We run hands-on robotics courses at customers' sites, and we build our own demonstrators. The next one I want is a pair of servo-driven walking legs that walks along a table with its battery and electronics on board. We'd build one a year in our own workshop, and the tutors have to be able to repair it on site with hand tools. Bought parts and material should stay under £500, not counting our hours.

It only has to walk straight ahead, slowly. What matters is that a tutor can freeze it at any point in a step and talk about it without it toppling. I'd like steps of at least 40 mm, and the swinging foot should still clear the table by 8 mm once all the slack and give is taken off, because we push tables together and the joints are never level. It travels in a case with 520 mm of headroom, standing up, leads and all. Keep it under 2 kg so that anyone can lift it off the table one-handed.

Power is 12 V, through the 5.5 x 2.1 mm plug we use on everything. Budget 10 W while walking, and it should last 1.5 hours. It has to carry our standard teaching breadboard, 147 x 83 mm and 10 mm thick, face up on top, so that students can get at it. It should start its routines from our 38 kHz infrared handsets. Dry indoor use only.

## Design

**What freezing mid-step asks for**

If the legs may stop anywhere, the centre of mass must stay over the standing sole whenever the other foot is up. So the body leans over one foot before the other lifts, and each leg needs a sideways (roll) joint at hip and ankle. Turning isn't asked for, so there is no yaw joint.

Fore and aft, the usual leg has hip, knee and ankle motors: with the two roll joints that makes ten. I make thigh and shin parallelograms instead. Hip block, knee and ankle block then stay parallel by themselves, and two pitch motors a leg are enough. That is eight motors, and for £500 I plan on hobby servos: 0.54 N m stalled, and I allow 0.22 N m for long holding. The price is that the body can't pitch against the soles, so a sole across an uneven table joint tilts the whole walker.

**Proportions**

The breadboard sits on top of the battery, and with the leads it reaches about 120 mm above the hip axis. The ankle axis is 51.5 mm over the sole. Two 130 mm links and a 30 mm knee go between. With the pelvis rolled, the highest lead is then about 470 mm up, inside the 520 mm case. Longer links would cost pitch torque in proportion.

The ankle height comes from a clash. At 12° of roll and 20° of pitch, the front shin plate's lower corner is about 20 mm below the ankle axis. The ankle servo lies on its side, its top 30 mm over the sole. That leaves about 1 mm.

The hip roll axes are 55 mm apart. I estimate the centre of mass at 180 mm above the ankle axis. Leaning 9° moves it out by 180 x sin 9° = 28 mm, against the 27 mm that it starts inboard. It ends almost over the ankle axis, and the sole reaches 15.5 mm further in, so the margin is about 16 mm. As a foot meets or leaves the table the legs lean only 7°: the centre of mass is then about 7 mm inboard of the axis, and the margin is about 8 mm. The feet are 82 x 122 mm, with 24 mm between them.

For the step, the front leg's links stand at 20° forward and 9° back, and the rear leg's both at 5.3° back. The feet are then 130 x (sin 20° - sin 9° + 2 sin 5.3°) = 48 mm apart. The lean lifts the free foot by 55 x sin 9° = 8.6 mm and its fold adds 8.2 mm: 16.8 mm at the start and end of the swing, 24 mm in passing. I take off 2.1 mm for play, 1.5 mm for bending and 2.3 mm for servo droop, which leaves about 11 mm. The droop is an assumption.

**Torque at the joints**

At the 2 kg limit, about 1.35 kg hangs roughly 60 mm inboard of the standing hip: 1.35 x 9.81 x 0.06 = 0.79 N m. A servo on the axis stalls at 0.54 N m, so direct drive is out. A 55 mm lever on the block, pulled from 12.5 mm on the horn, gives 4.4 to 1. With 95% efficiency that is 0.92 N m held and 2.3 N m stalled. The lever's end moves 55 x sin 12° = 11.4 mm each way, so the crank could hardly be shorter. The ankle uses the same drive and has it easier: up to the point of tipping over the inner edge it sees 2 x 9.81 x 0.0155 = 0.30 N m.

The pitch servo sits between the front plates near the knee, and a diagonal pushrod runs from its 20 mm arm to the rear link. That gives 2.2 to 1: 0.46 N m held, 1.13 N m stalled. The worst moment is when the front foot is set down and the rear leg, its shin at 20°, still bears nearly all the weight. About 1.7 kg is then above that shin: 1.7 x 9.81 x 0.13 x sin 20° = 0.74 N m. At that angle the horn's arm has less leverage, so the ratio has risen to at least 4.5 and the servo can hold 0.94 N m. It is tightest near 15°, where load and holding torque are both about 0.56 N m. The pushrod is 2 mm steel wire. With the leg straight it sees 0.54 / 0.02 = 27 N at stall. At the end of the range the arm's leverage falls to about 8.4 mm, and a stall gives 0.54 / 0.0084 = 64 N. Pushed in line, the wire would buckle at about 140 N over its 106 mm. But its anchor clamps it 6 mm beside the line of pull, so that stall also bends it: 64 x 6 / 0.785 = 490 MPa, which is near yield.

**Sheet, board and brass**

One set a year rules out moulds. Everything large is cut flat from stock.

The sixteen link plates are 2 mm HIPS, about 0.18 kg in all. In aluminium they would weigh 0.46 kg and take the walker to about 2.1 kg, over the limit. Feet, pelvis and hip and ankle blocks are 10 mm HDPE, thick enough to take tapping screws in its faces and, on the blocks, in its edges. The knee plates and the two kinds of U bracket are 2 mm aluminium, which holds the knee rods square and bends in one piece round a block.

HIPS running on a screw thread would soon wear, so each plate turns on a brass journal of 5.25 mm in a reamed 5.3 mm hole, with silicone grease. The screw or locknut is drawn tight on the brass, whose length sets 0.3 mm of end play. Even 20 N on one hole is only 20 / (5.25 x 2) = 1.9 MPa. The roll joints work the same way at 5.95 in 6 mm.

Steel dowels locate the brackets and the acetal servo mounts on the HDPE. They are 0.1 mm tight, and HDPE will relax round them, so the screws carry the load. Nothing glues well to HDPE, so the battery's hook-and-loop tape is screwed down.

**Supply and leads**

Eight stalled servos draw about 8 A at 6 V, so a step-down converter of that size sits on the battery behind a 7 A fuse. The breadboard carries the controller, the infrared receiver and the servo board, which has a self-resetting fuse for each channel. The leads run up the front of each leg and bow forward at the knee, so that it can fold. Six of the eight servos need extension leads.

**Building and repairing it**

The pelvis gets its hip servos and brackets first. Each leg starts from its knee, built on four rods. Then come the outer plates, the drives and blocks, and the inner plates. Each foot is built up with its servo and bracket and then hung on the ankle. The legs go under the pelvis, and the stack is strapped on last. A roll servo comes off with its mounts, once the electronics are off the pelvis or the foot is off its ankle. A thigh or shin servo means taking off the leg and then its inner plates, which is slow but needs only screwdrivers, hex keys, spanners, and cutters for the cable ties.

**Check against the brief**

- Step of 40 mm: met, 48 mm.
- Clearance of 8 mm: about 11 mm by the sum above; to be tested, because of the assumed droop.
- Freezing at any point: on a level table balance holds on paper, with about 16 mm in hand during the swing and 8 mm as a foot meets or leaves the table. Each degree of tilt costs 230 x sin 1° = 4 mm, so play, droop and uneven table joints have to be worked in; I still have to ask how high those joints stand. By the sums above the roll joints stay within their holding torque, but at 2 kg a leg servo has nothing in hand near 15° of bend: it must be stronger, or the loaded leg bend less. To be tested.
- Height of 520 mm: about 470 mm with leads, but without the shelf; to be checked again with it.
- Mass of 2 kg: not shown yet. Volumes and densities give about 1.85 kg: 1.8 kg of parts and some 0.05 kg of leads. The shelf and the components on the boards, not counted yet, must fit in the other 0.15 kg; to be weighed.
- 1.5 hours at 10 W: the pack holds 12 x 1.8 = 21.6 Wh against 15 Wh. The walking power itself is to be tested.
- 12 V and its plug: met, with a 12 V pack and a 5.5 x 2.1 mm plug.
- Infrared start: the 38 kHz receiver is in the model; the routines are still to be written.
- Dry indoor use: met, as it needs no sealing.
- Breadboard for students: missed. It lies face up on top, but the controller and servo board cover about 40% of it, and two straps across it 2 x 12 / 147 = 16%. Both boards must move to a shelf under the breadboard, and the straps must hold that shelf instead; how the breadboard is then fixed, how the leads run to the boards beneath it, how much of the 520 - 470 = 50 mm of spare headroom that takes, and what the higher breadboard costs in balance and mass, has to be worked out.
- Hand-tool repair: met for the mechanics, slow for the leg servos. Boards are swapped by their plugs, so spares must travel along.
- £500: not costed; the parts list must be priced before release. Eight hobby servos, flat sheet parts and standard fasteners serve it.

Weak spots still open: one hip rolled inward alone brings the legs together before 12°, so the controller must roll both together. There are no end stops, and the battery's switch is the only stop; whether that is enough I must ask the buyer. A roll servo that stalls at the end of its range can bend its mounts, and a leg servo its pushrod; both parts must be made to bear a stall. If all servos stay stalled for minutes, a temperature switch cuts the converter at 75 °C and the legs go limp, so the regulator board needs an alarm that sounds earlier.

The shelf, the cure for the leg servos' torque, the stall-proof mounts and pushrods and the alarm aren't in the model below yet, and I won't release the walker for building until they are.

design.py (build123d, millimetres) builds the pieces and their assembly, and ends with product, the parts list, where each made piece names the folder of its shop programs. Its other words: bodies: what moves as one, the first standing still; joins: how the copies of a body hold; joints: a tree, each at 0 in the pose drawn; loops: pins that close a linkage; cables: drawn only; order: each copy with the way it comes from, and how far; show: about six seconds of the product at work; yearly: how many are made in a year; spec: the ratings, loads, sizes and flows of such a product; drives: what moves each axis; tools: tool points with their payload; balances: it walks, flies, swims or balances. Part 1 of 3:

FILE: design.py
"""Servo-driven bipedal walking legs: two parallelogram legs, eight hobby servos, electronics strapped on the pelvis."""

import math
from collections import defaultdict, namedtuple

from build123d import *


# ---- Skeleton. A leg is laid out in (u, y, z): u outward from its roll axes, y to the back, z up from the hip axis.
HIP_X = 27.5  # half the distance between the hip roll axes
LINK = 130  # pivot centres of thigh and shin
KNEE = 30  # thigh pivots to shin pivots
SPAN = 60  # front pivots to rear pivots
LEG_U = 15.5  # middle of the leg
ANKLE_HEIGHT = 51.5  # ankle roll axis over the sole
HIP_DROP = 21.5  # hip roll axis under the pelvis
ANKLE_Z = -(2 * LINK + KNEE)
PLAY = 0.15  # end play on each side of a link plate
ROLL_RANGE, PITCH_RANGE = 12, 20  # the controller's limits, each way from the straight leg; it rolls both hips together, or the legs would meet
SIDES = {"right": -1, "left": 1}  # the robot faces -y

PELVIS_ROLL = -6.5
POSE = {
    "right": {"hip roll": -3, "thigh pitch": -2, "shin pitch": 1, "ankle roll": 9.5},
    "left": {"hip roll": -8.5, "thigh pitch": -12, "shin pitch": 10, "ankle roll": 5.5},
}

# Two statically balanced steps: the pelvis's roll over the floor, and (hip roll, thigh pitch, shin pitch) of the right and of the left leg.
# The ankles keep both soles parallel to the floor. For the whole swing the pelvis stays rolled and the standing leg stays straight, which holds the foot 17 to 24 higher than the other.
# Play (2.1), the bending of pelvis and pushrods (1.5) and the servos' droop (2.3) take about 6 of it.
GAIT = [
    (-9, (0, 5.3, 5.3), (0, -20, 9)),  # the left foot arrives in front
    (0, (-7, -9, 20), (-7, -20, 9)),  # and is set down
    (0, (7, -9, 20), (7, -20, 9)),  # the weight goes over to it
    (9, (0, -9, 20), (0, -5.3, -5.3)),  # the right foot is lifted
    (9, (0, -20, 20), (0, 0, 0)),  # swings past
    (9, (0, -20, 9), (0, 5.3, 5.3)),  # arrives in front
    (0, (7, -20, 9), (7, -9, 20)),  # and is set down
    (0, (-7, -20, 9), (-7, -9, 20)),  # the weight goes back
    (-9, (0, -5.3, -5.3), (0, -9, 20)),  # the left foot is lifted
]

# ---- White HDPE pieces
BOARD = 10
FOOT_W, FOOT_L, FOOT_U, FOOT_Y = 82, 122, 25.5, 3
PELVIS_W, PELVIS_D = 185, 60
BLOCK_W, BLOCK_L = 55, 68
EDGE_BREAK, BLOCK_BREAK = 0.3, 0.5  # a block's chamfers lead it into its bracket and between its plates
LEAD_IN = 0.3  # at the mouth of a hole
PITCH_PILOT_DEPTH = 9.7
ROLL_THREAD, ROLL_PILOT, ROLL_PILOT_DEPTH, ROLL_MOUTH = 4, 3.2, 16, 4.4  # the screw forms its own thread, which locks it
LEVER_DRILL_DEPTH, LEVER_TAP_DEPTH = 18, 15.5
# The link pulls beside the bolt's axis, and a cross pin takes that torque. It stands in a slot, so it goes in wherever the thread leaves the clocked bolt
LEVER_PIN_U, LEVER_SLOT = 34, 3.6
SPRING_PIN, SPRING_PIN_L, SPRING_PIN_WALL = 2, 10, 0.4  # ISO 8752
# ISO 2338 dowels, pressed into the plate, set each bracket and servo mount on it and end flush with their base
DOWEL, DOWEL_L, DOWEL_PRESS, DOWEL_SLIP = 2, 10, 1.9, 2.3
HORN_WELL_U, HORN_WELL_Y, HORN_WELL_R = (35, 62.5), (3.5, 19.5), 3.5  # room for the roll horn and its link
HORN_WELL_DEPTH = 7.5  # in the foot; it goes through the pelvis

# ---- Black HIPS pieces. Outlines are (to the back, away from the knee) from the knee pivot.
SHEET = 2
PLATE_CORNER = 0.8
FRONT_OUTLINE = [(-16, -10), (4, -10), (34, 20), (34, 110), (4, 140), (-5, 140), (-16, 93)]
REAR_THIGH_OUTLINE = [(-8, -10), (3, -10), (22, 9), (22, 87), (36, 141), (-8, 139)]  # the top falls to the front, to pass under the pelvis with the hip rolled out
REAR_SHIN_OUTLINE = [(-8, -10), (2, -10), (23, 11), (22, 89), (7, 140), (-8, 140)]
TIE_AT, ANCHOR_AT = 23, 115  # the rear links' two cross rods
M3_RUN, M4_RUN = 3.2, 4.2  # holes for M3 and M4
PACK_W, PACK_L, PACK_LAYERS = 30, 20, 2

# ---- Aluminium pieces
ALU, BEND_R = 2, 2
KNEE_L, KNEE_H, KNEE_CORNER = 76, 40, 1
KNEE_WINDOW, KNEE_WINDOW_Y, KNEE_HOLE = 20, 16, 3.3
BRACKET_SCREW_Y, BRACKET_HOLE, BRACKET_PIN_Y = 26, 3.8, 20
ANKLE_BRACKET_W, ANKLE_BRACKET_U, ANKLE_BRACKET_OVER = 20, 5, 5.5  # width, middle, and length past the pivot
HIP_BRACKET_W, HIP_BRACKET_U, HIP_BRACKET_OVER = 25, 6.5, 6
ANKLE_PIVOT = ANKLE_HEIGHT - BOARD - PACK_LAYERS * SHEET  # over the bracket's underside
NOTCH_W, NOTCH_L = 5.5, 34  # the ankle bracket steps over the servo's inner mount

# ---- Brass journals. Each is clamped fast, and a link plate or a bracket turns on it in a reamed hole, with silicone grease
PIVOT_RUN, ROLL_RUN, RUN_FIT = 5.3, 6, 0.05  # the holes in link plates and in brackets, and the clearance, which comes off the journal
BUSH_FLANGE_T = 0.5
Bush = namedtuple("Bush", "d bore flange length")
PIVOT_BUSH = Bush(PIVOT_RUN - RUN_FIT, 3.6, 7.5, BUSH_FLANGE_T + SHEET + 2 * PLAY)  # between a block and a pitch screw's head
ROLL_BUSH = Bush(ROLL_RUN - RUN_FIT, 4.1, 8.5, BUSH_FLANGE_T + ALU + 2 * PLAY)  # between a block and a roll screw's head
SLEEVE_BORE, SLEEVE_L = 3.1, SHEET + 2 * PLAY  # on a knee rod, between two washers
PLATE_IN = BLOCK_W / 2 + BUSH_FLANGE_T + PLAY  # inner face of a link plate, from the middle of the leg
BRACKET_GAP = BLOCK_L + 2 * (BUSH_FLANGE_T + PLAY)  # between the legs of a U

# ---- Standard-size hobby servo: four holes on 48 x 10, 24-tooth spline
SERVO_L, SERVO_W, SERVO_H, SERVO_CORNER = 40, 20, 34.5, 1.5
SERVO_SEAMS, SERVO_SEAM, SERVO_EDGE = (3.5, 22), 0.3, 0.6
GEAR_HUMP_H, GEAR_HUMP_W, SERVO_BOSS_D, SERVO_BOSS_H = 36.5, 17, 12.5, 37.3
SHAFT_X, SHAFT_D, SHAFT_FOOT = 10, 6, 31
LUG_L, LUG_W, LUG_Z, LUG_T = 54, 18.5, 26.5, 2.5
LUG_PITCH, LUG_HOLE, LUG_SLOT = (48, 10), 4.5, 2.4
CASE_SCREW_PITCH, CASE_SCREW_WELL, CASE_SCREW_HEAD = (34.6, 14.6), (4, 1.6), 3.4
GROMMET, GROMMET_Z = (2.5, 5.6, 3.2), 5.8
SPLINE_TEETH, SPLINE_D, SPLINE_ROOT, SPLINE_Z = 24, 5.8, 5.3, (37.6, 40.5)
HORN_HUB, HORN_Z, HORN_T, HORN_WEB, HORN_WELL = 9, 41, 2, 1, 5.4
HORN_SCREW, HORN_HOLE = 2.5, 2.1
ROLL_HORN_D, ROLL_CRANK = 30, 12.5
PITCH_CRANK, ARM_T, ARM_ROOT, ARM_TIP, ARM_HOLES = 20, 3, 11, 6.5, (12, 16)
LINK_EFFICIENCY = 0.95  # of the ball links and plain pivots
SERVO_STALL, SERVO_RATED, SERVO_SPEED = 0.54, 0.22, 300
# A paper label for the servo's channel: its side and thickness, and its middle along the case and over the cap. The right hip servo has none
LABEL, LABEL_T, LABEL_AT = 12, 0.1, {"thigh": (7, 15.5), "shin": (12, 15.5), "hip": (12, 10), "ankle": (12, 10)}

# ---- Thigh and shin drive, in the front plate's outline
LEG_SERVO_AT, LEG_SERVO_TILT = (7.5, 32), 58
SERVO_ROD_PITCH = 48.5  # the rods lie at the far side of the lug holes, so that their nuts turn clear of the case under an open spanner
PITCH_HORN_ANGLE = 136  # with the leg straight; the pushrod's clamp sets it
WIRE, PUSHROD_L, WIRE_THREAD = 2, 110, 10

# ---- Hip and ankle roll drive
ROLL_SERVO_U, ROLL_SERVO_Y, ROLL_SERVO_RISE = 37.5, -33, SERVO_W / 2  # middle, bottom cap, and shaft over the plate that the case lies on
MOUNT_W, MOUNT_L, MOUNT_H, MOUNT_LEAF, MOUNT_BASE, MOUNT_ROOT = 7, 20, 20, 2.5, 2, 1
MOUNT_FEET, MOUNT_PIN, MOUNT_HOLE, MOUNT_LIFT = (10, 16), 5.5, 3.3, 0.6  # the lower screw sits high in its lug, so that its head clears the root
LEVER_Y, LEVER_ARM, LEVER_HEAD_U = 8, 55, 64.5
LEVER_D, LEVER_L, LEVER_THREAD, LEVER_AF, LEVER_HEAD, LEVER_HOLE = 5, 35, 16, 8, 3.5, 2.1  # as ISO 4014 M5 x 35
LEVER_FLATS, LEVER_FLAT_L = 3, 5  # seats for the ball and for its screw's head
LEVER_CHAMFER, LEVER_CROWN, LEVER_CROWN_ANGLE = 0.5, 7.6, 30
HIP_LINK, ANKLE_LINK = 42, 32  # horn hole to ball
# A pushrod connector behind the wheel horn takes the link's wire under a set screw. Its plain peg turns in the horn's hole, between its shoulder and a locknut
CONNECTOR_D, CONNECTOR_H, CONNECTOR_BORE, CONNECTOR_WIRE = 6, 7, 2.1, 2.4  # the last: the wire's middle over the shoulder
PEG_D, PEG_L, SET_SCREW, LINK_TAIL = 2, 4.8, (3, 4), 5

# ---- M2 ball link, and the screw terminal that anchors a pushrod
BALL_D, BALL_L, BALL_NECK, BALL_FLANGE = 4.8, 6, 3.2, 4
EYE_D, EYE_T, SOCKET_D, SOCKET_L, SOCKET_FLOOR = 7.4, 3, 4.2, 17, 6
WIRE_START = 8  # a wire's end, from the ball's middle
LINK_Y = LEVER_Y + LEVER_FLATS / 2 + BALL_L / 2  # the plane of a roll link
PEG_PLAY = LINK_Y - CONNECTOR_WIRE - (ROLL_SERVO_Y + HORN_Z + HORN_T)  # on each face of the horn
TERMINAL_L, TERMINAL_W, TERMINAL_Z, TERMINAL_OFF = 22, 9, (-4.5, 5.5), 6.5
TERMINAL_EAR, TERMINAL_EAR_Z = 7, -5.15
TOWER_D, TOWER_BORE, TOWER_TOP, TOWER_PITCH = 7.4, 5.8, 16, 10
INSERT_L, INSERT_W, INSERT_Z, INSERT_BORE = 16, 6, (-2.5, 4.5), 3.4

# ---- Standard fasteners: nut (thread, across flats, height, height with nylon ring), screw (d, length, head d, head height)
NUTS = {"M2": (2, 4, 1.6, 2.2), "M3": (3, 5.5, 2.4, 4), "M4": (4, 7, 3.2, 5)}
WASHER = (3.2, 7, 0.5)
ROD_L, ROD_INWARD = 75, 1
SCREWS = {
    "pivot": (3.5, 12, 6.6, 2.9), "bracket": (3.5, 14, 6.6, 2.9), "hip": (3.5, 9.5, 6.6, 2.9), "mount": (2.9, 9.5, 5.5, 2.4),
    "lug": (3, 10, 5.6, 2.4), "horn": (2.5, 6, 5, 2.1), "terminal": (3, 5, 5.6, 2.4),
    "pitch ball": (2, 14, 3.8, 2), "roll ball": (2, 12, 3.8, 2), "roll": (4, 16, 7, 2.6),
}
PILOT_35, PILOT_29 = 2.7, 2.2  # for the tapping screws
HIP_PILOT_DEPTH = 8.2  # blind, under the battery

# ---- Cable pads and ties
PAD, PAD_T, PAD_BOSS, PAD_H, PAD_TUNNEL = 22, 1.2, 8, 4, (3.2, 1.5)
PAD_AT = {"thigh": (-5, 85), "shin": (-5, 64)}
TIE_W, TIE_T, TIE_HEAD = 2.5, 1, (4.5, 4, 4.5)
LOOM_TIE_D, PAD_TIE_L, PAD_TIE_OUT = 5, 10, {"thigh": 10.5, "shin": 6.5}
BRACKET_TIE_Z, BRACKET_TIE_ROOM = 14, 5

# ---- The stack on the pelvis, in (x, y, z) from the middle between the hip axes
DECK = HIP_DROP + BOARD
BATTERY, BATTERY_AT, BATTERY_CORNER = (60, 90, 20), (5, 3), 2
# Flat hook-and-loop tape under it, both halves closed, holds about 200 N in shear. One half sticks to the battery; the other is screwed down, as no glue holds on HDPE
BATTERY_TAPE, TAPE_SCREW_PITCH, TAPE_SCREW, TAPE_PILOT = (50, 56, 1), 40, (2, 8, 4), 1.4  # the screw's d, length and head
BATTERY_Z = DECK + BATTERY_TAPE[2]
LID = BATTERY_Z + BATTERY[2]
BATTERY_SEAMS, BATTERY_SEAM, BATTERY_WINDOW = (1.5, 14.5), 0.4, (7, 6, 13)  # heights; width and depth; x, width and height
SWITCH_X, SWITCH_BEZEL, SWITCH_BODY, ROCKER = -10, (21, 15, 2), (19, 12.7, 11), (16, 10, 3)
SWITCH_CLIP, BATTERY_WALL = (0.6, 4, 4), 1.5  # a clip at each end holds the switch behind the wall
JACK_X, PANEL_Z = 17.5, 9
BARREL, PLUG_GRIP, PLUG_TAIL, PLUG_LUGS = (5.5, 9.5), (9, 16), (5.5, 9), 1  # DC plug 5.5 x 2.1
FOAM, FOAM_AT, FOAM_NOTCH, FOAM_LAYERS = (60, 72, 10), (44, -3), (18, 16, 14), 2
BREADBOARD, BREADBOARD_AT, BACKING = (147, 83, 10), (-3, -2.5), 2
BREADBOARD_Z = LID + FOAM_LAYERS * FOAM[2]
DOVETAILS, DOVETAIL = (-60, 33), (4, 0.6, 6)  # grooves in its front edge, for a second board
TOP = BREADBOARD_Z + BACKING + BREADBOARD[2]
PIN_PITCH, PIN, TIE_POINT = 2.54, 0.64, 0.9
GRIP = 0.04  # by which a contact or a horn is tighter than what it grips
POST_D, POST_H, POST_X, POST_PITCH, POST_STUD = 11, 10, 64, 16, 4
POST_COLOURS = {"Yellow": "#d9d276", "Green": "#1f7a4d", "Blue": "#2f55a4", "Red": "#a31d24", "Black": "black"}
COIL, COIL_AT, COIL_TURNS, COIL_LEAD, COIL_PITCH, COIL_BEND = (44, 21), (-50, -20), 5, 4, 4.2, 8
STRAP_W, STRAP_T, STRAP_HEAD, STRAP_HEAD_AT = 12, 1.5, (20, 18), 8
STRAP_X, STRAP_LEAN = 53, 6
BAND_W, BAND_T, BAND_X = 3, 1, (-23, 35)
PCB, TAPE_T, TAPE = 1.6, 3, (18, 24)
SERVO_PAD, SERVO_PAD_AT = (20, 36, 5), (31, -21.5)  # up to the headers, and so thick that the strap runs 2 clear under their pins
REGULATOR, REGULATOR_AT = (36, 66), (-6, -7)
CONTROLLER, CONTROLLER_AT = (50, 56), (-19, -6)
SERVO_BOARD, SERVO_BOARD_AT = (42, 52), (30, -14)
HEADER_AT, CHANNELS, POWER_HEADER_AT, SERIAL_IN_AT = (15, 0), 8, (15, -17), (-16, -11)  # on the servo board
SERIAL_OUT_AT, RECEIVER_IN_AT, LOGIC_IN_AT = (18, -23), (-18, 13), (-12, 23)  # on the controller board
INPUT_AT, SERVO_RAIL_AT, LOGIC_RAIL_AT, TERMINAL_PITCH = (-12.75, -28), (12.25, -28), (-1, -28), 3.5  # on the regulator board
JACK_AT, JACK_PEGS, JACK_PEG = (-12, -21.2), (-4.8, 2.2), 1.5  # the 3.5 mm download socket
# JST VH: the pins stand near a wall, so the plug fits one way round, and its latch hooks under the wall's barb
POWER_PITCH, POWER_PIN, POWER_HOLE = 3.96, 1.14, 1.7
POWER_W, POWER_Y, POWER_BASE, POWER_WALL = 7.9, (-2, 4.8), 3.2, (6, 1.7, 9.4)
BARB, LATCH, LATCH_ROOT, PLUG_PLAY = (0.5, 2), (4, 1), (10, 12), 0.1  # out and high; wide and thick; heights on the plug
# JST XH: the plug's two ribs run in slots of the shroud
XH_PITCH, XH_END, XH_Y, XH_H, XH_FLOOR, XH_WALL = 2.5, 2.45, (-3.4, 2.35), 7, 1.8, 0.75
XH_PIN_UP, XH_PLUG_H, XH_RIB, XH_HOLE = 4.6, 8, 0.8, {2: 1, 3: 0.95}
HEADER_BASE, PIN_UP, PIN_DOWN, PIN_HOLE, PLUG_H = 2.5, 6, 3, 1, 14
COUPLER_PLUG, COUPLER_SOCKET, COUPLER_L = (8, 3), (10, 4.4, 19), 29  # a lead's plug in its extension's socket
RECEIVER, RECEIVER_AT, RECEIVER_RISE = (15, 9, 6), (-75, 2), 10

CORE, POWER_CORE, SIGNAL_CORE = 1.3, 1.7, 1  # over the insulation: 0.33, 0.75 and 0.1 mm2
TWIST, LANE, PLUG_ARCH = 24, 1.8, 8.5
TERMINAL_MOUTH = (3, 3)  # in front of its pins, and over the board
CHANNEL_ORDER = ["ankle", "hip", "thigh", "shin"]  # even channels left, odd ones right
KNEE_TIES = {"right": (43, -57, -137), "left": (38, -57, -141)}
HIP_TIE, BUNDLE_TIE, THIGH_PAD = (7, -51, -14), (105, -37, 51), (34.5, -35, -45)
HIP_TIE_LEAN = (-0.3, 0.3, 1)
FOOT_WAY = [(67, -33, -321), (63, -41, -320), (52, -45, -312)]
SHIN_WAY = [(43, -48, -287), (38, -47, -260), (36.5, -35, -224), (38, -47, -203), (42, -55, -176)]
SHIN_SERVO_WAY = [(37, -39.5, -169.5), (38, -48, -166), (39, -54, -155)]
THIGH_SERVO_WAY = [(37, -40, -120), (38, -47, -114), (40, -44, -95), (38, -36, -70)]
HIP_SLACK = {"right": (19, -52, -33), "left": (23, -58, -37)}
THIGH_WAYS = {
    "right": {"ankle": [(36, -69, -112)], "shin": [(33, -56, -119), (26, -54, -101)]},  # the ankle's lead bows forward, as slack for the folded knee
    "left": {"ankle": [(35, -58, -116)], "shin": [(30, -55, -116)]},
}
THIGH_COUPLERS = {"right": {"shin": (31, -44, -75), "ankle": (39, -46, -76)}, "left": {"shin": (32, -43, -78), "ankle": (35, -49, -78)}}
COUPLER_LEAN = (0, 0.3, 1)
PELVIS_COUPLERS = {"right": ((-79, -45, 42), (-0.15, -0.4, 1)), "left": ((86, -47, 15), (1, -0.2, -0.5))}
TOP_WAYS = {
    "right": {
        "ankle": [(-29, -44, 23), (-25, -54, 31), (-19, -57, 45), (-10, -56, 59), (5, -54, 73), (18, -48, 86), (25, -37, 102)],
        "shin": [(-39, -38, 25), (-46, -36, 34), (-58, -36, 34.5), (-69, -36.5, 35), (-75, -37, 44), (-74, -38, 55), (-66, -37, 62), (-52, -37, 62), (-37, -40, 61),
                 (-21, -48, 62), (-11, -51, 72), (-3, -49, 84), (8, -41, 97), (17, -29, 109), (25, -11, 113)],
        "thigh": [(-42, -37, 23), (-48, -34.5, 29), (-58, -34.5, 29), (-70, -36, 23)],
        "thigh extension": [(-79, -50, 64), (-71, -42, 69), (-55, -37, 69.5), (-42, -38, 69), (-28, -41, 69), (-19, -45, 66), (-17, -51, 61), (-24, -56, 56.5), (-35, -52, 55), (-46, -40, 56), (-60, -39, 56),
                            (-70, -33, 62), (-68, -24, 68)],
        "past the coil": [(-38, 6, 68), (-36, 8, 61), (-42, 1, 61), (-43, -14, 62), (-39, -30, 65), (-28, -43, 65), (-13, -54, 67), (0, -52, 80), (12, -44, 94), (19, -31, 107), (26, -16, 112)],
        "hip": [(-96, -28, 43), (-99, -29, 51), (-90, -30, 59), (-74, -32, 65), (-55, -32, 64), (-36, -36, 58), (-20, -52, 58), (-5, -55, 68), (9, -50, 82), (18, -42, 95), (27, -27, 109)],
    },
    "left": {
        "ankle": [(38, -46, 25), (41, -53, 45), (40, -52, 72), (38, -49, 89), (32, -40, 101), (29, -29, 109)],
        "shin": [(41, -38, 25), (48, -36, 35), (62, -36, 36.5), (81, -37, 33), (94, -40, 30), (103, -40, 37), (105, -38, 51), (96, -40, 61), (88, -40, 70), (93, -36, 79), (103, -31, 74),
                 (107, -30, 60), (107, -27, 46), (106, -16, 39), (105, -7, 50), (99, -10, 76), (86, -9, 95), (69, -8, 109)],
        "thigh": [(43, -37, 24), (50, -34.5, 30), (61, -35, 29.5)],
        "thigh extension": [(108, -50, 9), (112, -44, 23), (107, -37, 40), (105, -36, 51), (105, -31, 66), (97, -26, 85), (81, -20, 101), (64, -14, 111)],
        "hip": [(97, -27, 40), (106, -27, 31), (111, -31, 18), (112, -42, 17), (111, -44, 29), (107, -39, 42), (105, -37, 51), (101, -30, 68), (90, -24, 86), (76, -20, 101), (63, -18, 111)],
    },
}
STACK_WAYS = {
    "battery": [(19, -78, 44), (9, -78, 49), (3, -67, 54), (-4, -58, 58), (-15, -49, 60)],
    "red": [(12, -46, 61), (21, -47, 65), (31, -48, 71), (37, -48, 86), (40, -48.5, 106), (44, -40, 116)],
    "black": [(9, -47, 62), (17, -49, 74), (23, -47, 95), (28, -41, 112), (37, -35, 119)],
    "logic": [(-5, -45, 62), (1, -47, 68), (10, -48, 74), (39, -49, 75), (62, -50, 77), (79, -46, 76), (83, -34, 74), (79, 0, 78), (74, 30, 84), (62, 42, 91), (25, 42, 90), (-12, 41, 91), (-27, 34, 99), (-31, 23, 104)],
    "serial": [(-2, -29, 107), (2, -28, 114), (8, -26, 116)],
    "receiver": [(-37, 12, 104), (-43, 21, 99), (-54, 25, 91), (-66, 22, 91), (-71, 13, 90.5)],
}


def polar(r, degrees):
    return r * math.cos(math.radians(degrees)), r * math.sin(math.radians(degrees))


def on_leg_servo(along, across):
    """A point of the tilted leg servo, in the front plate's outline: along its length toward the shaft's end, and across it toward the front."""
    (a, b), (c, d) = polar(-along, LEG_SERVO_TILT), polar(across, LEG_SERVO_TILT + 90)
    return LEG_SERVO_AT[0] + a + c, LEG_SERVO_AT[1] + b + d


SERVO_RODS = [on_leg_servo(k * SERVO_ROD_PITCH / 2, k * LUG_PITCH[1] / 2) for k in (1, -1)]
LUG_FRONT, LUG_BACK = ROLL_SERVO_Y + LUG_Z, ROLL_SERVO_Y + LUG_Z + LUG_T
OUTER_LUG, INNER_LUG = ROLL_SERVO_U + LUG_PITCH[0] / 2, ROLL_SERVO_U - LUG_PITCH[0] / 2
MOUNT_SCREWS = [(OUTER_LUG, LUG_FRONT - k) for k in MOUNT_FEET] + [(INNER_LUG, LUG_BACK + k) for k in MOUNT_FEET]
MOUNT_PINS = [(OUTER_LUG, LUG_FRONT - MOUNT_PIN), (INNER_LUG, LUG_BACK + MOUNT_PIN)]
HORN_WELL_AT = (sum(HORN_WELL_U) / 2, sum(HORN_WELL_Y) / 2)
HORN_WELL_SIZE = (HORN_WELL_U[1] - HORN_WELL_U[0], HORN_WELL_Y[1] - HORN_WELL_Y[0])
TAPE_SCREWS = [(BATTERY_AT[0] + i * TAPE_SCREW_PITCH / 2, k * TAPE_SCREW_PITCH / 2) for i in (-1, 1) for k in (-1, 1)]
PACK_Y = BRACKET_GAP / 2 + ALU - PACK_L / 2
UP = (Align.CENTER, Align.CENTER, Align.MIN)
DOWN = (Align.CENTER, Align.CENTER, Align.MAX)
FROM_FRONT = (Align.CENTER, Align.MIN, Align.MIN)


# ======== Made pieces
# A hole in a plate. It has a lead-in on each of faces (1 the top, -1 the underside); a blind one starts from the first.
Drilled = namedtuple("Drilled", "x y d faces depth reamed", defaults=((), None, False))


def drill_plate(blank, holes, low, high):
    with BuildPart() as plate:
        add(blank)
        for x, y, d, faces, depth, _ in holes:
            for face in faces or (1,):
                with Locations(Plane((x, y, high if face > 0 else low), z_dir=(0, 0, face))):
                    if faces:
                        CounterSinkHole(d / 2, d / 2 + LEAD_IN, depth, 90)
                    else:
                        Hole(d / 2)
    return plate.part


def deck_holes(u, face, base, pilot_depth=None):
    """Pilots and dowel holes for a servo's mounts on top, and for a bracket at u on that face, whose base is so thick with its packing."""
    return [
        *[Drilled(u, k * BRACKET_SCREW_Y, PILOT_35, (face,), pilot_depth) for k in (-1, 1)],
        *[Drilled(u, k * BRACKET_PIN_Y, DOWEL_PRESS, (face,), DOWEL_L - base) for k in (-1, 1)],
        *[Drilled(*at, PILOT_29, (1,)) for at in MOUNT_SCREWS],
        *[Drilled(*at, DOWEL_PRESS, (1,), DOWEL_L - MOUNT_BASE) for at in MOUNT_PINS],
    ]


def foot_holes(side):
    return [hole._replace(x=side * hole.x) for hole in deck_holes(ANKLE_BRACKET_U, 1, ALU + PACK_LAYERS * SHEET)]


def make_left_foot():
    with BuildPart() as foot:
        with Locations((FOOT_U, FOOT_Y)):
            Box(FOOT_W, FOOT_L, BOARD, align=UP)
        chamfer(foot.edges().group_by(Axis.Z)[-1], EDGE_BREAK)
        with BuildSketch(Plane.XY.offset(BOARD)), Locations(HORN_WELL_AT):
            RectangleRounded(*HORN_WELL_SIZE, HORN_WELL_R)
        extrude(amount=-HORN_WELL_DEPTH, mode=Mode.SUBTRACT)
    return drill_plate(foot.part, foot_holes(1), 0, BOARD)


def make_right_foot():
    with BuildPart() as foot:
        add(make_left_foot())
        mirror(about=Plane.YZ, mode=Mode.REPLACE)
    return foot.part


def pelvis_holes():
    hips = [hole._replace(x=side * (HIP_X + hole.x)) for side in (-1, 1) for hole in deck_holes(HIP_BRACKET_U, -1, ALU, HIP_PILOT_DEPTH)]
    return hips + [Drilled(*at, TAPE_PILOT, (1,), TAPE_SCREW[1]) for at in TAPE_SCREWS]


PELVIS_SLOTS = [(side * (HIP_X + HORN_WELL_AT[0]), HORN_WELL_AT[1]) for side in (-1, 1)]


def make_pelvis():
    with BuildPart() as pelvis:
        Box(PELVIS_W, PELVIS_D, BOARD, align=UP)
        chamfer(pelvis.edges().group_by(Axis.Z)[-1], EDGE_BREAK)
        with BuildSketch(), Locations(*PELVIS_SLOTS):
            RectangleRounded(*HORN_WELL_SIZE, HORN_WELL_R)
        extrude(amount=BOARD, mode=Mode.SUBTRACT)
    return drill_plate(pelvis.part, pelvis_holes(), 0, BOARD)


def block_holes():
    """Mouth, way in, diameter, depth, tapped depth and countersink of each hole in a block's edges."""
    return [
        *[((LEG_U + k * BLOCK_W / 2, y, 0), (-k, 0, 0), PILOT_35, PITCH_PILOT_DEPTH, 0, PILOT_35 + 2 * LEAD_IN) for k in (-1, 1) for y in (-SPAN / 2, SPAN / 2)],
        *[((0, k * BLOCK_L / 2, 0), (0, -k, 0), ROLL_PILOT, ROLL_PILOT_DEPTH, 0, ROLL_MOUTH) for k in (-1, 1)],
        ((LEG_U + BLOCK_W / 2, LEVER_Y, 0), (-1, 0, 0), LEVER_D, LEVER_DRILL_DEPTH, LEVER_TAP_DEPTH, LEVER_D + 2 * LEAD_IN),
    ]


def make_pivot_block():
    """Hip and ankle alike: the roll axis is Y."""
    with BuildPart() as block:
        with Locations((LEG_U, 0)):
            Box(BLOCK_W, BLOCK_L, BOARD)
        chamfer(block.edges().filter_by(Plane.XY), BLOCK_BREAK)
        for mouth, way, d, depth, _, sunk in block_holes():
            with Locations(Plane(mouth, z_dir=-Vector(way))):
                CounterSinkHole(d / 2, sunk / 2, depth, 90)
        with BuildSketch(), Locations((LEVER_PIN_U, LEVER_Y)):
            SlotOverall(LEVER_SLOT, SPRING_PIN)
        extrude(amount=BOARD / 2, both=True, mode=Mode.SUBTRACT)
    return block.part


def flanged_bush(size):
    """The flange lies on z = 0."""
    with BuildPart() as bush:
        Cylinder(size.d / 2, size.length, align=UP)
        chamfer(bush.edges().sort_by(Axis.Z)[-1], LEAD_IN)
        Cylinder(size.flange / 2, BUSH_FLANGE_T, align=UP)
        Hole(size.bore / 2)
    return bush.part


def make_pivot_bush():
    return flanged_bush(PIVOT_BUSH)


def make_roll_bush():
    return flanged_bush(ROLL_BUSH)


def make_knee_sleeve():
    """It goes on either way round."""
    with BuildPart() as sleeve:
        Cylinder(PIVOT_BUSH.d / 2, SLEEVE_L, align=UP)
        chamfer(sleeve.edges().filter_by(GeomType.CIRCLE), LEAD_IN)
        Hole(SLEEVE_BORE / 2)
    return sleeve.part


# The pivot holes keep their whole length as bearings: the chamfers of sleeve and bush lead into them. A link plate is used with either face inward.
PIVOT_HOLES = [Drilled(0, along, PIVOT_RUN, reamed=True) for along in (0, LINK)]
FRONT_HOLES = PIVOT_HOLES + [Drilled(*at, M4_RUN, (1, -1)) for at in SERVO_RODS]
REAR_HOLES = PIVOT_HOLES + [Drilled(0, at, M3_RUN, (1, -1)) for at in (TIE_AT, ANCHOR_AT)]
PACK_OUTLINE = [(i * PACK_W / 2, k * PACK_L / 2) for i, k in ((-1, -1), (1, -1), (1, 1), (-1, 1))]
PACK_HOLES = [Drilled(ANKLE_BRACKET_U, BRACKET_SCREW_Y - PACK_Y, BRACKET_HOLE), Drilled(ANKLE_BRACKET_U, BRACKET_PIN_Y - PACK_Y, DOWEL_SLIP, (1, -1))]
KNEE_HOLES = [Drilled(i * SPAN / 2, k * KNEE / 2, KNEE_HOLE, (1,)) for i in (-1, 1) for k in (-1, 1)]


def hips_plate(outline, holes):
    with BuildPart() as plate:
        with BuildSketch() as blank:
            Polygon(*outline, align=None)
            fillet(blank.vertices(), PLATE_CORNER)
        extrude(amount=SHEET / 2, both=True)
    return drill_plate(plate.part, holes, -SHEET / 2, SHEET / 2)


def make_front_link():
    return hips_plate(FRONT_OUTLINE, FRONT_HOLES)


def make_rear_thigh_link():
    return hips_plate(REAR_THIGH_OUTLINE, REAR_HOLES)


def make_rear_shin_link():
    return hips_plate(REAR_SHIN_OUTLINE, REAR_HOLES)


def make_packing():
    return hips_plate(PACK_OUTLINE, PACK_HOLES)


def make_knee_plate():
    with BuildPart() as plate:
        with BuildSketch():
            RectangleRounded(KNEE_L, KNEE_H, KNEE_CORNER)
        extrude(amount=ALU)
        with GridLocations(2 * KNEE_WINDOW_Y, 0, 2, 1):
            Hole(KNEE_WINDOW / 2)
    return drill_plate(plate.part, KNEE_HOLES, 0, ALU)


def u_bracket(width, middle, pivot, over):
    """A strip bent to a U that stands on z = 0; the roll axis runs along Y through its legs."""
    with BuildPart() as bracket:
        with BuildSketch(Plane.YZ.offset(middle)) as section:
            Rectangle(BRACKET_GAP + 2 * ALU, pivot + over, align=(Align.CENTER, Align.MIN))
            with Locations((0, ALU)):
                Rectangle(BRACKET_GAP, pivot + over, align=(Align.CENTER, Align.MIN), mode=Mode.SUBTRACT)
            fillet(section.vertices().group_by(Axis.Y)[1], BEND_R)
            fillet(section.vertices().group_by(Axis.Y)[0], BEND_R + ALU)
        extrude(amount=width / 2, both=True)
        with Locations((middle, -BRACKET_SCREW_Y), (middle, BRACKET_SCREW_Y)):
            Hole(BRACKET_HOLE / 2)
        with Locations(*[Plane((middle, k * BRACKET_PIN_Y, 0), z_dir=(0, 0, -1)) for k in (-1, 1)]):
            CounterSinkHole(DOWEL_SLIP / 2, DOWEL_SLIP / 2 + LEAD_IN, ALU, 90)
        with Locations(Plane((0, 0, pivot), z_dir=(0, 1, 0))):
            Hole(ROLL_RUN / 2)
    return bracket.part


def make_hip_bracket():
    return u_bracket(HIP_BRACKET_W, HIP_BRACKET_U, HIP_DROP, HIP_BRACKET_OVER)


def make_ankle_bracket():
    with BuildPart() as bracket:
        add(u_bracket(ANKLE_BRACKET_W, ANKLE_BRACKET_U, ANKLE_PIVOT, ANKLE_BRACKET_OVER))
        with BuildSketch(), Locations((ANKLE_BRACKET_U + ANKLE_BRACKET_W / 2, 0)):
            RectangleRounded(2 * NOTCH_W, NOTCH_L, KNEE_CORNER)
        extrude(amount=ALU, mode=Mode.SUBTRACT)
    return bracket.part


MOUNT_OUTLINE = [(0, 0), (MOUNT_L, 0), (MOUNT_L, MOUNT_BASE), (MOUNT_LEAF, MOUNT_BASE), (MOUNT_LEAF, MOUNT_H), (0, MOUNT_H)]
MOUNT_LUG_HOLES = [ROLL_SERVO_RISE - LUG_PITCH[1] / 2 + MOUNT_LIFT, ROLL_SERVO_RISE + LUG_PITCH[1] / 2]


def make_servo_mount():
    """An angle: the lug lies against x = 0, the base on y = 0."""
    with BuildPart() as mount:
        with BuildSketch() as section:
            Polygon(*MOUNT_OUTLINE, align=None)
            fillet(section.vertices().sort_by_distance((MOUNT_LEAF, MOUNT_BASE, 0))[0], MOUNT_ROOT)
        extrude(amount=MOUNT_W / 2, both=True)
        with Locations(*[Plane((0, y, 0), z_dir=(1, 0, 0)) for y in MOUNT_LUG_HOLES], *[Plane((x, 0, 0), z_dir=(0, 1, 0)) for x in MOUNT_FEET]):
            Hole(MOUNT_HOLE / 2)
        with Locations(Plane((MOUNT_PIN, 0, 0), z_dir=(0, -1, 0))):
            CounterSinkHole(DOWEL_SLIP / 2, DOWEL_SLIP / 2 + LEAD_IN, MOUNT_BASE, 90)
    return mount.part


def make_lever_bolt():
    """A hexagon bolt with two flats and a cross hole for the ball link, and a cross hole for its pin."""
    corner = LEVER_AF / 2 / math.cos(math.radians(30))
    with BuildPart() as bolt:
        Cone(LEVER_CROWN / 2 + LEVER_HEAD / math.tan(math.radians(LEVER_CROWN_ANGLE)), LEVER_CROWN / 2, LEVER_HEAD, align=UP)
        with BuildSketch():
            RegularPolygon(corner, 6)
        extrude(amount=LEVER_HEAD, mode=Mode.INTERSECT)
        Cylinder(LEVER_D / 2, LEVER_L, align=DOWN)
        chamfer(bolt.edges().sort_by(Axis.Z)[0], LEVER_CHAMFER)
        with Locations((0, 0, LEVER_ARM - LEVER_HEAD_U)), GridLocations(0, LEVER_FLATS + LEVER_D, 1, 2):
            Box(LEVER_D, LEVER_D, LEVER_FLAT_L, mode=Mode.SUBTRACT)
        with Locations(Plane((0, 0, LEVER_ARM - LEVER_HEAD_U), z_dir=(0, 1, 0))):
            Hole(LEVER_HOLE / 2)
        with Locations(Plane((0, 0, LEVER_PIN_U - LEVER_HEAD_U), z_dir=(1, 0, 0))):
            Hole(SPRING_PIN / 2)
    return bolt.part


HIP_WIRE_L, ANKLE_WIRE_L = (centres - WIRE_START + LINK_TAIL for centres in (HIP_LINK, ANKLE_LINK))


def straight_wire(length):
    """Threaded M2 at z = 0, for the ball link."""
    with BuildPart() as wire:
        Cylinder(WIRE / 2, length, align=UP)
    return wire.part


def make_pushrod():
    return straight_wire(PUSHROD_L)


def make_hip_link_wire():
    return straight_wire(HIP_WIRE_L)


def make_ankle_link_wire():
    return straight_wire(ANKLE_WIRE_L)


def make_foam_spacer():
    """Notched for the left hip servo's horn."""
    with BuildPart() as foam:
        Box(*FOAM, align=UP)
        with Locations((FOAM[0] / 2 - FOAM_NOTCH[0] / 2, FOAM_NOTCH[2])):
            Box(*FOAM_NOTCH[:2], FOAM[2], align=UP, mode=Mode.SUBTRACT)
    return foam.part


def sticky_pad(size):
    """Sticky on both faces"""
    with BuildPart() as pad:
        Box(*size, align=UP)
    return pad.part


def make_board_pad():
    return sticky_pad((*TAPE, TAPE_T))


def make_servo_board_pad():
    return sticky_pad(SERVO_PAD)


def bare_board(size, holes=()):
    with BuildPart() as board:
        Box(*size, PCB, align=UP)
        for x, y, d in holes:
            with Locations((x, y)):
                Hole(d / 2)
    return board.part


def in_row(count, pitch):
    return [(k - (count - 1) / 2) * pitch for k in range(count)]


def pin_holes(at, ways=3, pitch=PIN_PITCH, d=PIN_HOLE, rows=1):
    return [(at[0] + x, at[1] + y, d) for x in in_row(ways, pitch) for y in in_row(rows, pitch)]


def make_regulator_board():
    return bare_board(REGULATOR)


def make_controller_board():
    headers = [hole for at, ways in ((LOGIC_IN_AT, 2), (SERIAL_OUT_AT, 3), (RECEIVER_IN_AT, 3)) for hole in pin_holes(at, ways, XH_PITCH, XH_HOLE[ways])]
    return bare_board(CONTROLLER, headers + [(JACK_AT[0], JACK_AT[1] + y, JACK_PEG) for y in JACK_PEGS])


def make_servo_board():
    return bare_board(SERVO_BOARD, pin_holes(POWER_HEADER_AT, 2, POWER_PITCH, POWER_HOLE) + pin_holes(SERIAL_IN_AT) + pin_holes(HEADER_AT, rows=CHANNELS))


# ======== Bought pieces
def make_servo_case():
    """Bottom cap on z = 0, shaft along +z at SHAFT_X."""
    with BuildPart() as case:
        with BuildSketch():
            RectangleRounded(SERVO_L, SERVO_W, SERVO_CORNER)
        extrude(amount=SERVO_H)
        fillet(case.edges().filter_by(Plane.XY), SERVO_EDGE)
        for z in SERVO_SEAMS:
            with BuildSketch(Plane.XY.offset(z)):
                Rectangle(SERVO_L + 1, SERVO_W + 1)
                RectangleRounded(SERVO_L - 2 * SERVO_SEAM, SERVO_W - 2 * SERVO_SEAM, SERVO_CORNER, mode=Mode.SUBTRACT)
            extrude(amount=SERVO_SEAM, mode=Mode.SUBTRACT)
        with BuildSketch(Plane.XY.offset(SERVO_H)):
            with Locations((SHAFT_X, 0)):
                Circle(LUG_W / 2)
            with Locations((-SHAFT_X / 2, 0)):
                RectangleRounded(SERVO_L * 0.6, GEAR_HUMP_W, SERVO_CORNER)
        extrude(amount=GEAR_HUMP_H - SERVO_H)
        with Locations((SHAFT_X, 0, GEAR_HUMP_H)):
            Cylinder(SERVO_BOSS_D / 2, SERVO_BOSS_H - GEAR_HUMP_H, align=UP)
        with BuildSketch(Plane.XY.offset(LUG_Z)):
            RectangleRounded(LUG_L, LUG_W, SERVO_CORNER / 2)
            with GridLocations(*LUG_PITCH, 2, 2):
                Circle(LUG_HOLE / 2, mode=Mode.SUBTRACT)
            with GridLocations(LUG_L, LUG_PITCH[1], 2, 2):
                Rectangle(LUG_L - LUG_PITCH[0], LUG_SLOT, mode=Mode.SUBTRACT)
        extrude(amount=LUG_T)
        with Locations((SERVO_L / 2 + GROMMET[0] / 2, 0, GROMMET_Z)):
            Box(*GROMMET)
        with BuildSketch(), GridLocations(SERVO_L, SERVO_W, 2, 2):  # the cap's corners are cut back for the four case screws
            RectangleRounded(SERVO_L - CASE_SCREW_PITCH[0] + CASE_SCREW_WELL[0], SERVO_W - CASE_SCREW_PITCH[1] + CASE_SCREW_WELL[0], CASE_SCREW_WELL[0] / 2)
        extrude(amount=CASE_SCREW_WELL[1], mode=Mode.SUBTRACT)
        with GridLocations(*CASE_SCREW_PITCH, 2, 2):
            with Locations((0, 0, CASE_SCREW_WELL[1])):
                Cylinder(CASE_SCREW_HEAD / 2, 1.3, align=DOWN)
            Box(2.2, 0.5, 1.1, align=UP, mode=Mode.SUBTRACT)
            Box(0.5, 2.2, 1.1, align=UP, mode=Mode.SUBTRACT)
        Cylinder(1.5, 0.4, align=UP, mode=Mode.SUBTRACT)  # the cap's dimple
        with Locations((SHAFT_X, 0, SERVO_BOSS_H)):
            Hole(SHAFT_D / 2 + 0.03, SERVO_BOSS_H - SHAFT_FOOT)
    return case.part


def make_servo_label():
    with BuildPart() as label:
        Box(LABEL, LABEL, LABEL_T, align=UP)
    return label.part


def spline_outline(tight=0):
    return [polar(((SPLINE_ROOT if k % 2 else SPLINE_D) - tight) / 2, 180 * k / SPLINE_TEETH) for k in range(2 * SPLINE_TEETH)]


def make_servo_output():
    with BuildPart() as shaft:
        with Locations((0, 0, SHAFT_FOOT)):
            Cylinder(SHAFT_D / 2, SPLINE_Z[0] - SHAFT_FOOT, align=UP)
        with BuildSketch(Plane.XY.offset(SPLINE_Z[0])):
            Polygon(*spline_outline(), align=None)
        extrude(amount=SPLINE_Z[1] - SPLINE_Z[0])
        with Locations((0, 0, SPLINE_Z[1])):
            Hole(HORN_SCREW / 2, SCREWS["horn"][1] + 1)
    return shaft.part


def horn(plate, thick):
    """A hub for the spline under that plate, at the height that it has on the servo."""
    with BuildPart() as body:
        with Locations((0, 0, HORN_Z)):
            add(plate)
            Cylinder(HORN_HUB / 2, HORN_Z - SPLINE_Z[0], align=DOWN)
        with BuildSketch(Plane.XY.offset(SPLINE_Z[0])):
            Polygon(*spline_outline(GRIP), align=None)
        extrude(amount=SPLINE_Z[1] - SPLINE_Z[0], mode=Mode.SUBTRACT)
        with Locations((0, 0, HORN_Z + thick)):
            CounterBoreHole(HORN_SCREW / 2 + 0.15, HORN_WELL / 2, HORN_Z + thick - SPLINE_Z[1] - HORN_WEB, SPLINE_D)
    return body.part


def make_wheel_horn():
    with BuildPart() as wheel:
        Cylinder(ROLL_HORN_D / 2, HORN_T, align=UP)
        with PolarLocations(ROLL_CRANK, 4):
            Hole(HORN_HOLE / 2)
        with PolarLocations(ROLL_CRANK - 3, 4, start_angle=45):
            Hole(HORN_HOLE / 2)
    return horn(wheel.part, HORN_T)


def make_arm_horn():
    """A heavy-duty cross horn with two arms left on, 45 degrees to each side of x."""
    with BuildPart() as arms:
        with BuildSketch():
            Circle(ARM_ROOT / 2)
            with PolarLocations(0, 2, start_angle=-45, angular_range=180):
                Polygon((0, -HORN_HUB / 2), (PITCH_CRANK, -ARM_TIP / 2), (PITCH_CRANK, ARM_TIP / 2), (0, HORN_HUB / 2), align=None)
            with PolarLocations(PITCH_CRANK, 2, start_angle=-45, angular_range=180):
                Circle(ARM_TIP / 2)
        extrude(amount=ARM_T)
        for r in (*ARM_HOLES, PITCH_CRANK):
            with PolarLocations(r, 2, start_angle=-45, angular_range=180):
                Hole(HORN_HOLE / 2)
    return horn(arms.part, ARM_T)


def make_link_ball():
    with BuildPart() as ball:
        Sphere(BALL_D / 2)
        Cylinder(BALL_NECK / 2, BALL_L)
        with Locations((0, 0, BALL_L / 2 - 0.3), (0, 0, 0.3 - BALL_L / 2)):
            Cylinder(BALL_FLANGE / 2, 0.6)
        Hole(HORN_HOLE / 2)
    return ball.part


def make_link_socket():
    """The eye round the origin, the shank along +x."""
    with BuildPart() as socket:
        Cylinder(EYE_D / 2, EYE_T)
        with Locations(Plane.YZ.offset(EYE_D / 2 - 0.7)):
            Cone(EYE_T / 2 - 0.1, SOCKET_D / 2, SOCKET_FLOOR - EYE_D / 2 + 0.7, align=UP)
        with Locations(Plane.YZ.offset(SOCKET_FLOOR)):
            Cylinder(SOCKET_D / 2, SOCKET_L - SOCKET_FLOOR, align=UP)
            Cylinder(WIRE / 2, SOCKET_L - SOCKET_FLOOR, align=UP, mode=Mode.SUBTRACT)
        Sphere(BALL_D / 2 + 0.03, mode=Mode.SUBTRACT)
    return socket.part


def make_link_connector():
    """The shoulder on z = 0, the peg below it, threaded where it leaves the horn. The set screw presses the wire onto the floor of the bore along X."""
    with BuildPart() as connector:
        Cylinder(PEG_D / 2, PEG_L, align=DOWN)
        chamfer(connector.edges().sort_by(Axis.Z)[0], 0.12 * PEG_D)
        Cylinder(CONNECTOR_D / 2, CONNECTOR_H, align=UP)
        chamfer(connector.edges().sort_by(Axis.Z)[-1], LEAD_IN)
        with Locations(Plane((0, 0, CONNECTOR_WIRE + (CONNECTOR_BORE - WIRE) / 2), z_dir=(1, 0, 0))):
            Hole(CONNECTOR_BORE / 2)
        with Locations((0, 0, CONNECTOR_H)):
            Hole(SET_SCREW[0] / 2, CONNECTOR_H - CONNECTOR_WIRE)
    return connector.part


def make_anchor_housing():
    """One way of a terminal strip: its fixing hole on Z, the wire along X at TERMINAL_OFF."""
    with BuildPart() as housing:
        with Locations((0, TERMINAL_OFF, TERMINAL_Z[0])):
            Box(TERMINAL_L, TERMINAL_W, TERMINAL_Z[1] - TERMINAL_Z[0], align=UP)
        with BuildSketch(Plane.XY.offset(TERMINAL_EAR_Z)):
            Circle(TERMINAL_EAR / 2)
            Rectangle(TERMINAL_EAR, TERMINAL_EAR / 2, align=(Align.CENTER, Align.MIN))
        extrude(amount=TERMINAL_Z[1] - TERMINAL_EAR_Z)
        Hole(M3_RUN / 2)
        with Locations((0, TERMINAL_OFF, TERMINAL_Z[1])), GridLocations(TOWER_PITCH, 0, 2, 1):
            Cylinder(TOWER_D / 2, TOWER_TOP - TERMINAL_Z[1], align=UP)
        with Locations((0, TERMINAL_OFF, INSERT_Z[0])):
            Box(TERMINAL_L, INSERT_W, INSERT_Z[1] - INSERT_Z[0], align=UP, mode=Mode.SUBTRACT)
        with Locations((0, TERMINAL_OFF, INSERT_Z[1])), GridLocations(TOWER_PITCH, 0, 2, 1):
            Cylinder(TOWER_BORE / 2, TOWER_TOP, align=UP, mode=Mode.SUBTRACT)
    return housing.part

def make_anchor_insert():
    """The screws press the pushrod onto the floor of its bore. In the built leg an offset driver reaches them."""
    with BuildPart() as insert:
        with Locations((0, TERMINAL_OFF, INSERT_Z[0])):
            Box(INSERT_L, INSERT_W, INSERT_Z[1] - INSERT_Z[0], align=UP)
        with Locations(Plane((0, TERMINAL_OFF, (INSERT_BORE - WIRE) / 2), z_dir=(1, 0, 0))):
            Hole(INSERT_BORE / 2)
        with Locations((0, TERMINAL_OFF, INSERT_Z[1])), GridLocations(TOWER_PITCH, 0, 2, 1):
            Hole(SCREWS["terminal"][0] / 2, INSERT_Z[1] - WIRE / 4)
    return insert.part


def make_nut(size, locking=False):
    d, flats, height, with_ring = NUTS[size]
    corner = flats / 2 / math.cos(math.radians(30))
    bevel = (corner - flats / 2) * 0.8
    with BuildPart() as nut:
        with BuildSketch(Plane.XZ):
            Polygon((0, 0), (flats / 2 - 0.02, 0), (corner + 0.02, bevel), (corner + 0.02, height - bevel), (flats / 2 - 0.02, height), (0, height), align=None)
        revolve(axis=Axis.Z)
        with BuildSketch():
            RegularPolygon(corner, 6)
        extrude(amount=height, mode=Mode.INTERSECT)
        if locking:
            with Locations((0, 0, height)):
                Cone(flats * 0.47, flats * 0.4, with_ring - height, align=UP)
        Hole(d / 2)
    return nut.part


def make_spring_pin():
    """Slotted, and sprung shut to its hole."""
    with BuildPart() as pin:
        Cylinder((SPRING_PIN + GRIP) / 2, SPRING_PIN_L)
        chamfer(pin.edges().filter_by(GeomType.CIRCLE), LEAD_IN)
        Hole(SPRING_PIN / 2 - SPRING_PIN_WALL)
        Box(SPRING_PIN, 0.2, SPRING_PIN_L, align=(Align.MIN, Align.CENTER, Align.CENTER), mode=Mode.SUBTRACT)
    return pin.part


def make_dowel():
    with BuildPart() as dowel:
        Cylinder(DOWEL / 2, DOWEL_L, align=UP)
        chamfer(dowel.edges().filter_by(GeomType.CIRCLE), 0.1 * DOWEL)
    return dowel.part


def make_washer():
    with BuildPart() as washer:
        Cylinder(WASHER[1] / 2, WASHER[2], align=UP)
        Hole(WASHER[0] / 2)
    return washer.part


def make_rod(d):
    with BuildPart() as rod:
        Cylinder(d / 2, ROD_L, align=DOWN)
        chamfer(rod.edges().filter_by(GeomType.CIRCLE), 0.12 * d)
    return rod.part


def make_screw(kind, tapping=False, slotted=False):
    d, length, head, high = SCREWS[kind]
    tip = (0.1 * d, 0.8 * d) if tapping else (0.38 * d, 0.12 * d)
    with BuildPart() as screw:
        with BuildSketch(Plane.XZ) as section:
            Polygon((0, -length), (tip[0], -length), (d / 2, tip[1] - length), (d / 2, 0), (head / 2, 0), (head / 2, high), (0, high), align=None)
            fillet(section.vertices().sort_by_distance((head / 2, high, 0))[0], high * (0.25 if slotted else 0.6))
        revolve(axis=Axis.Z)
        with Locations((0, 0, high)):
            if slotted:
                Box(head, 0.3 * d, high, mode=Mode.SUBTRACT)
            else:
                Box(head / 2, d / 4, high, mode=Mode.SUBTRACT)
                Box(d / 4, head / 2, high, mode=Mode.SUBTRACT)
    return screw.part


def make_cap_screw(kind):
    d, length, head, high = SCREWS[kind]
    with BuildPart() as screw:
        Cylinder(d / 2, length, align=DOWN)
        chamfer(screw.edges().sort_by(Axis.Z)[0], 0.12 * d)
        Cylinder(head / 2, high, align=UP)
        chamfer(screw.edges().sort_by(Axis.Z)[-1], 0.08 * d)
        with BuildSketch(Plane.XY.offset(high)):
            RegularPolygon(0.375 * d, 6, major_radius=False)
        extrude(amount=-0.55 * high, mode=Mode.SUBTRACT)
    return screw.part


def make_set_screw():
    d, length = SET_SCREW
    with BuildPart() as screw:
        Cylinder(d / 2, length, align=DOWN)
        chamfer(screw.edges().sort_by(Axis.Z)[0], 0.12 * d)
        with BuildSketch():
            RegularPolygon(d / 4, 6, major_radius=False)
        extrude(amount=-d / 2, mode=Mode.SUBTRACT)
    return screw.part


def make_tie_pad():
    with BuildPart() as pad:
        with BuildSketch():
            RectangleRounded(PAD, PAD, 1)
        extrude(amount=PAD_T)
        with BuildSketch(Plane.XY.offset(PAD_T)):
            Rectangle(PAD_BOSS, PAD * 0.8)
        with BuildSketch(Plane.XY.offset(PAD_H)):
            Rectangle(PAD_BOSS, PAD_BOSS)
        loft()
        with Locations((0, 0, PAD_T)):
            Box(PAD, *PAD_TUNNEL, align=UP, mode=Mode.SUBTRACT)
    return pad.part


def cable_tie(wide, deep, radius):
    """A closed loop round the origin, with its head at +x."""
    with BuildPart() as tie:
        with BuildSketch():
            RectangleRounded(wide + 2 * TIE_T, deep + 2 * TIE_T, radius + TIE_T)
            RectangleRounded(wide, deep, radius, mode=Mode.SUBTRACT)
        extrude(amount=TIE_W / 2, both=True)
        with Locations((wide / 2 + TIE_T / 2 + TIE_HEAD[0] / 2, 0)):
            Box(*TIE_HEAD)
    return tie.part


def make_loom_tie():
    return cable_tie(LOOM_TIE_D, LOOM_TIE_D, LOOM_TIE_D / 4)


def make_thigh_tie():
    return cable_tie(PAD_TIE_OUT["thigh"], PAD_TIE_L, 1.2)


def make_shin_tie():
    return cable_tie(PAD_TIE_L, PAD_TIE_OUT["shin"], 1.2)


def make_bracket_tie():
    return cable_tie(HIP_BRACKET_W, ALU + BRACKET_TIE_ROOM, 0.1)


def make_battery():
    """Its front, with the switch and the socket, faces -y."""
    front = Plane((0, -BATTERY[1] / 2, PANEL_Z), x_dir=(1, 0, 0), z_dir=(0, -1, 0))
    with BuildPart() as battery:
        Box(*BATTERY, align=UP)
        fillet(battery.edges().filter_by(Axis.Y), BATTERY_CORNER)
        for z in BATTERY_SEAMS:
            with BuildSketch(Plane.XY.offset(z)):
                Rectangle(BATTERY[0] + 1, BATTERY[1] + 1)
                Rectangle(BATTERY[0] - 2 * BATTERY_SEAM, BATTERY[1] - 2 * BATTERY_SEAM, mode=Mode.SUBTRACT)
            extrude(amount=BATTERY_SEAM, mode=Mode.SUBTRACT)
        with BuildSketch(front):  # the seams round a blanked window, and beside the socket
            with Locations((BATTERY_WINDOW[0], 1)):
                Rectangle(BATTERY_WINDOW[1] + 2 * BATTERY_SEAM, BATTERY_WINDOW[2] + 2 * BATTERY_SEAM)
                Rectangle(*BATTERY_WINDOW[1:], mode=Mode.SUBTRACT)
            with Locations((JACK_X + PLUG_GRIP[0] / 2, BATTERY_SEAMS[1] - PANEL_Z)):
                Rectangle(BATTERY_SEAM, BATTERY_SEAMS[1] - PANEL_Z, align=(Align.CENTER, Align.MAX))
        extrude(amount=-BATTERY_SEAM, mode=Mode.SUBTRACT)
        with Locations(front):
            with Locations((SWITCH_X, 0)):
                Box(*SWITCH_BODY, align=DOWN, mode=Mode.SUBTRACT)
            with Locations((SWITCH_X, 0, -BATTERY_WALL)):
                Box(SWITCH_BODY[0] + 2 * SWITCH_CLIP[0], *SWITCH_CLIP[1:], align=DOWN, mode=Mode.SUBTRACT)
            with Locations((JACK_X, 0)):
                Hole((BARREL[0] - GRIP) / 2, BARREL[1] + 0.5)
    return battery.part


def make_battery_tape():
    """The screws pierce it, and draw their heads into it."""
    with BuildPart() as tape:
        Box(*BATTERY_TAPE, align=UP)
        with GridLocations(TAPE_SCREW_PITCH, TAPE_SCREW_PITCH, 2, 2):
            Cone(TAPE_SCREW[0] / 2, TAPE_SCREW[2] / 2, BATTERY_TAPE[2], align=UP, mode=Mode.SUBTRACT)
    return tape.part


def make_tape_screw():
    d, length, head = TAPE_SCREW
    with BuildPart() as screw:
        with BuildSketch(Plane.XZ):
            Polygon((0, -length), (0.05 * d, -length), (d / 2, 1.2 * d - length), (d / 2, (d - head) / 2), (head / 2, 0), (0, 0), align=None)
        revolve(axis=Axis.Z)
        Box(head / 2, d / 4, d / 2, mode=Mode.SUBTRACT)
        Box(d / 4, head / 2, d / 2, mode=Mode.SUBTRACT)
    return screw.part


def make_rocker_switch():
    with BuildPart() as switch:
        Box(*SWITCH_BEZEL, align=UP)
        Box(*SWITCH_BODY, align=DOWN)
        with BuildSketch(Plane.XZ), Locations((0, -BATTERY_WALL)):
            half = SWITCH_BODY[0] / 2
            Polygon((-half, -SWITCH_CLIP[2]), (half, -SWITCH_CLIP[2]), (half + SWITCH_CLIP[0], 0), (-half - SWITCH_CLIP[0], 0), align=None)
        extrude(amount=SWITCH_CLIP[1] / 2, both=True)
        with Locations((0, 0, SWITCH_BEZEL[2])):
            Box(ROCKER[0] + 1, ROCKER[1] + 1, 1, align=DOWN, mode=Mode.SUBTRACT)
        with BuildSketch(Plane.XZ), Locations((0, SWITCH_BEZEL[2] - 1)):
            Polygon((-ROCKER[0] / 2, 0), (ROCKER[0] / 2, 0), (ROCKER[0] / 2, ROCKER[2] + 1), (0, 1.8), (-ROCKER[0] / 2, 1.2), align=None)
        extrude(amount=ROCKER[1] / 2, both=True)
    return switch.part


def make_power_plug():
    with BuildPart() as plug:
        Cylinder(BARREL[0] / 2, BARREL[1], align=DOWN)
        Cylinder(PLUG_GRIP[0] / 2, PLUG_GRIP[1], align=UP)
        fillet(plug.edges().sort_by(Axis.Z)[-1], 1.5)
        with Locations((0, 0, PLUG_GRIP[1])):
            Cone(PLUG_TAIL[0] / 2, PLUG_TAIL[0] / 2 - 0.5, PLUG_TAIL[1], align=UP)
        with Locations((0, 0, PLUG_LUGS)):
            Cylinder(POWER_CORE + 0.1, PLUG_GRIP[1] + PLUG_TAIL[1], align=UP, mode=Mode.SUBTRACT)
    return plug.part


POSTS = [(POST_X, (k - 2) * POST_PITCH) for k in range(len(POST_COLOURS))]
RECEIVER_LEGS = [(RECEIVER_AT[0] + 1 + k * PIN_PITCH, RECEIVER_AT[1]) for k in range(3)]
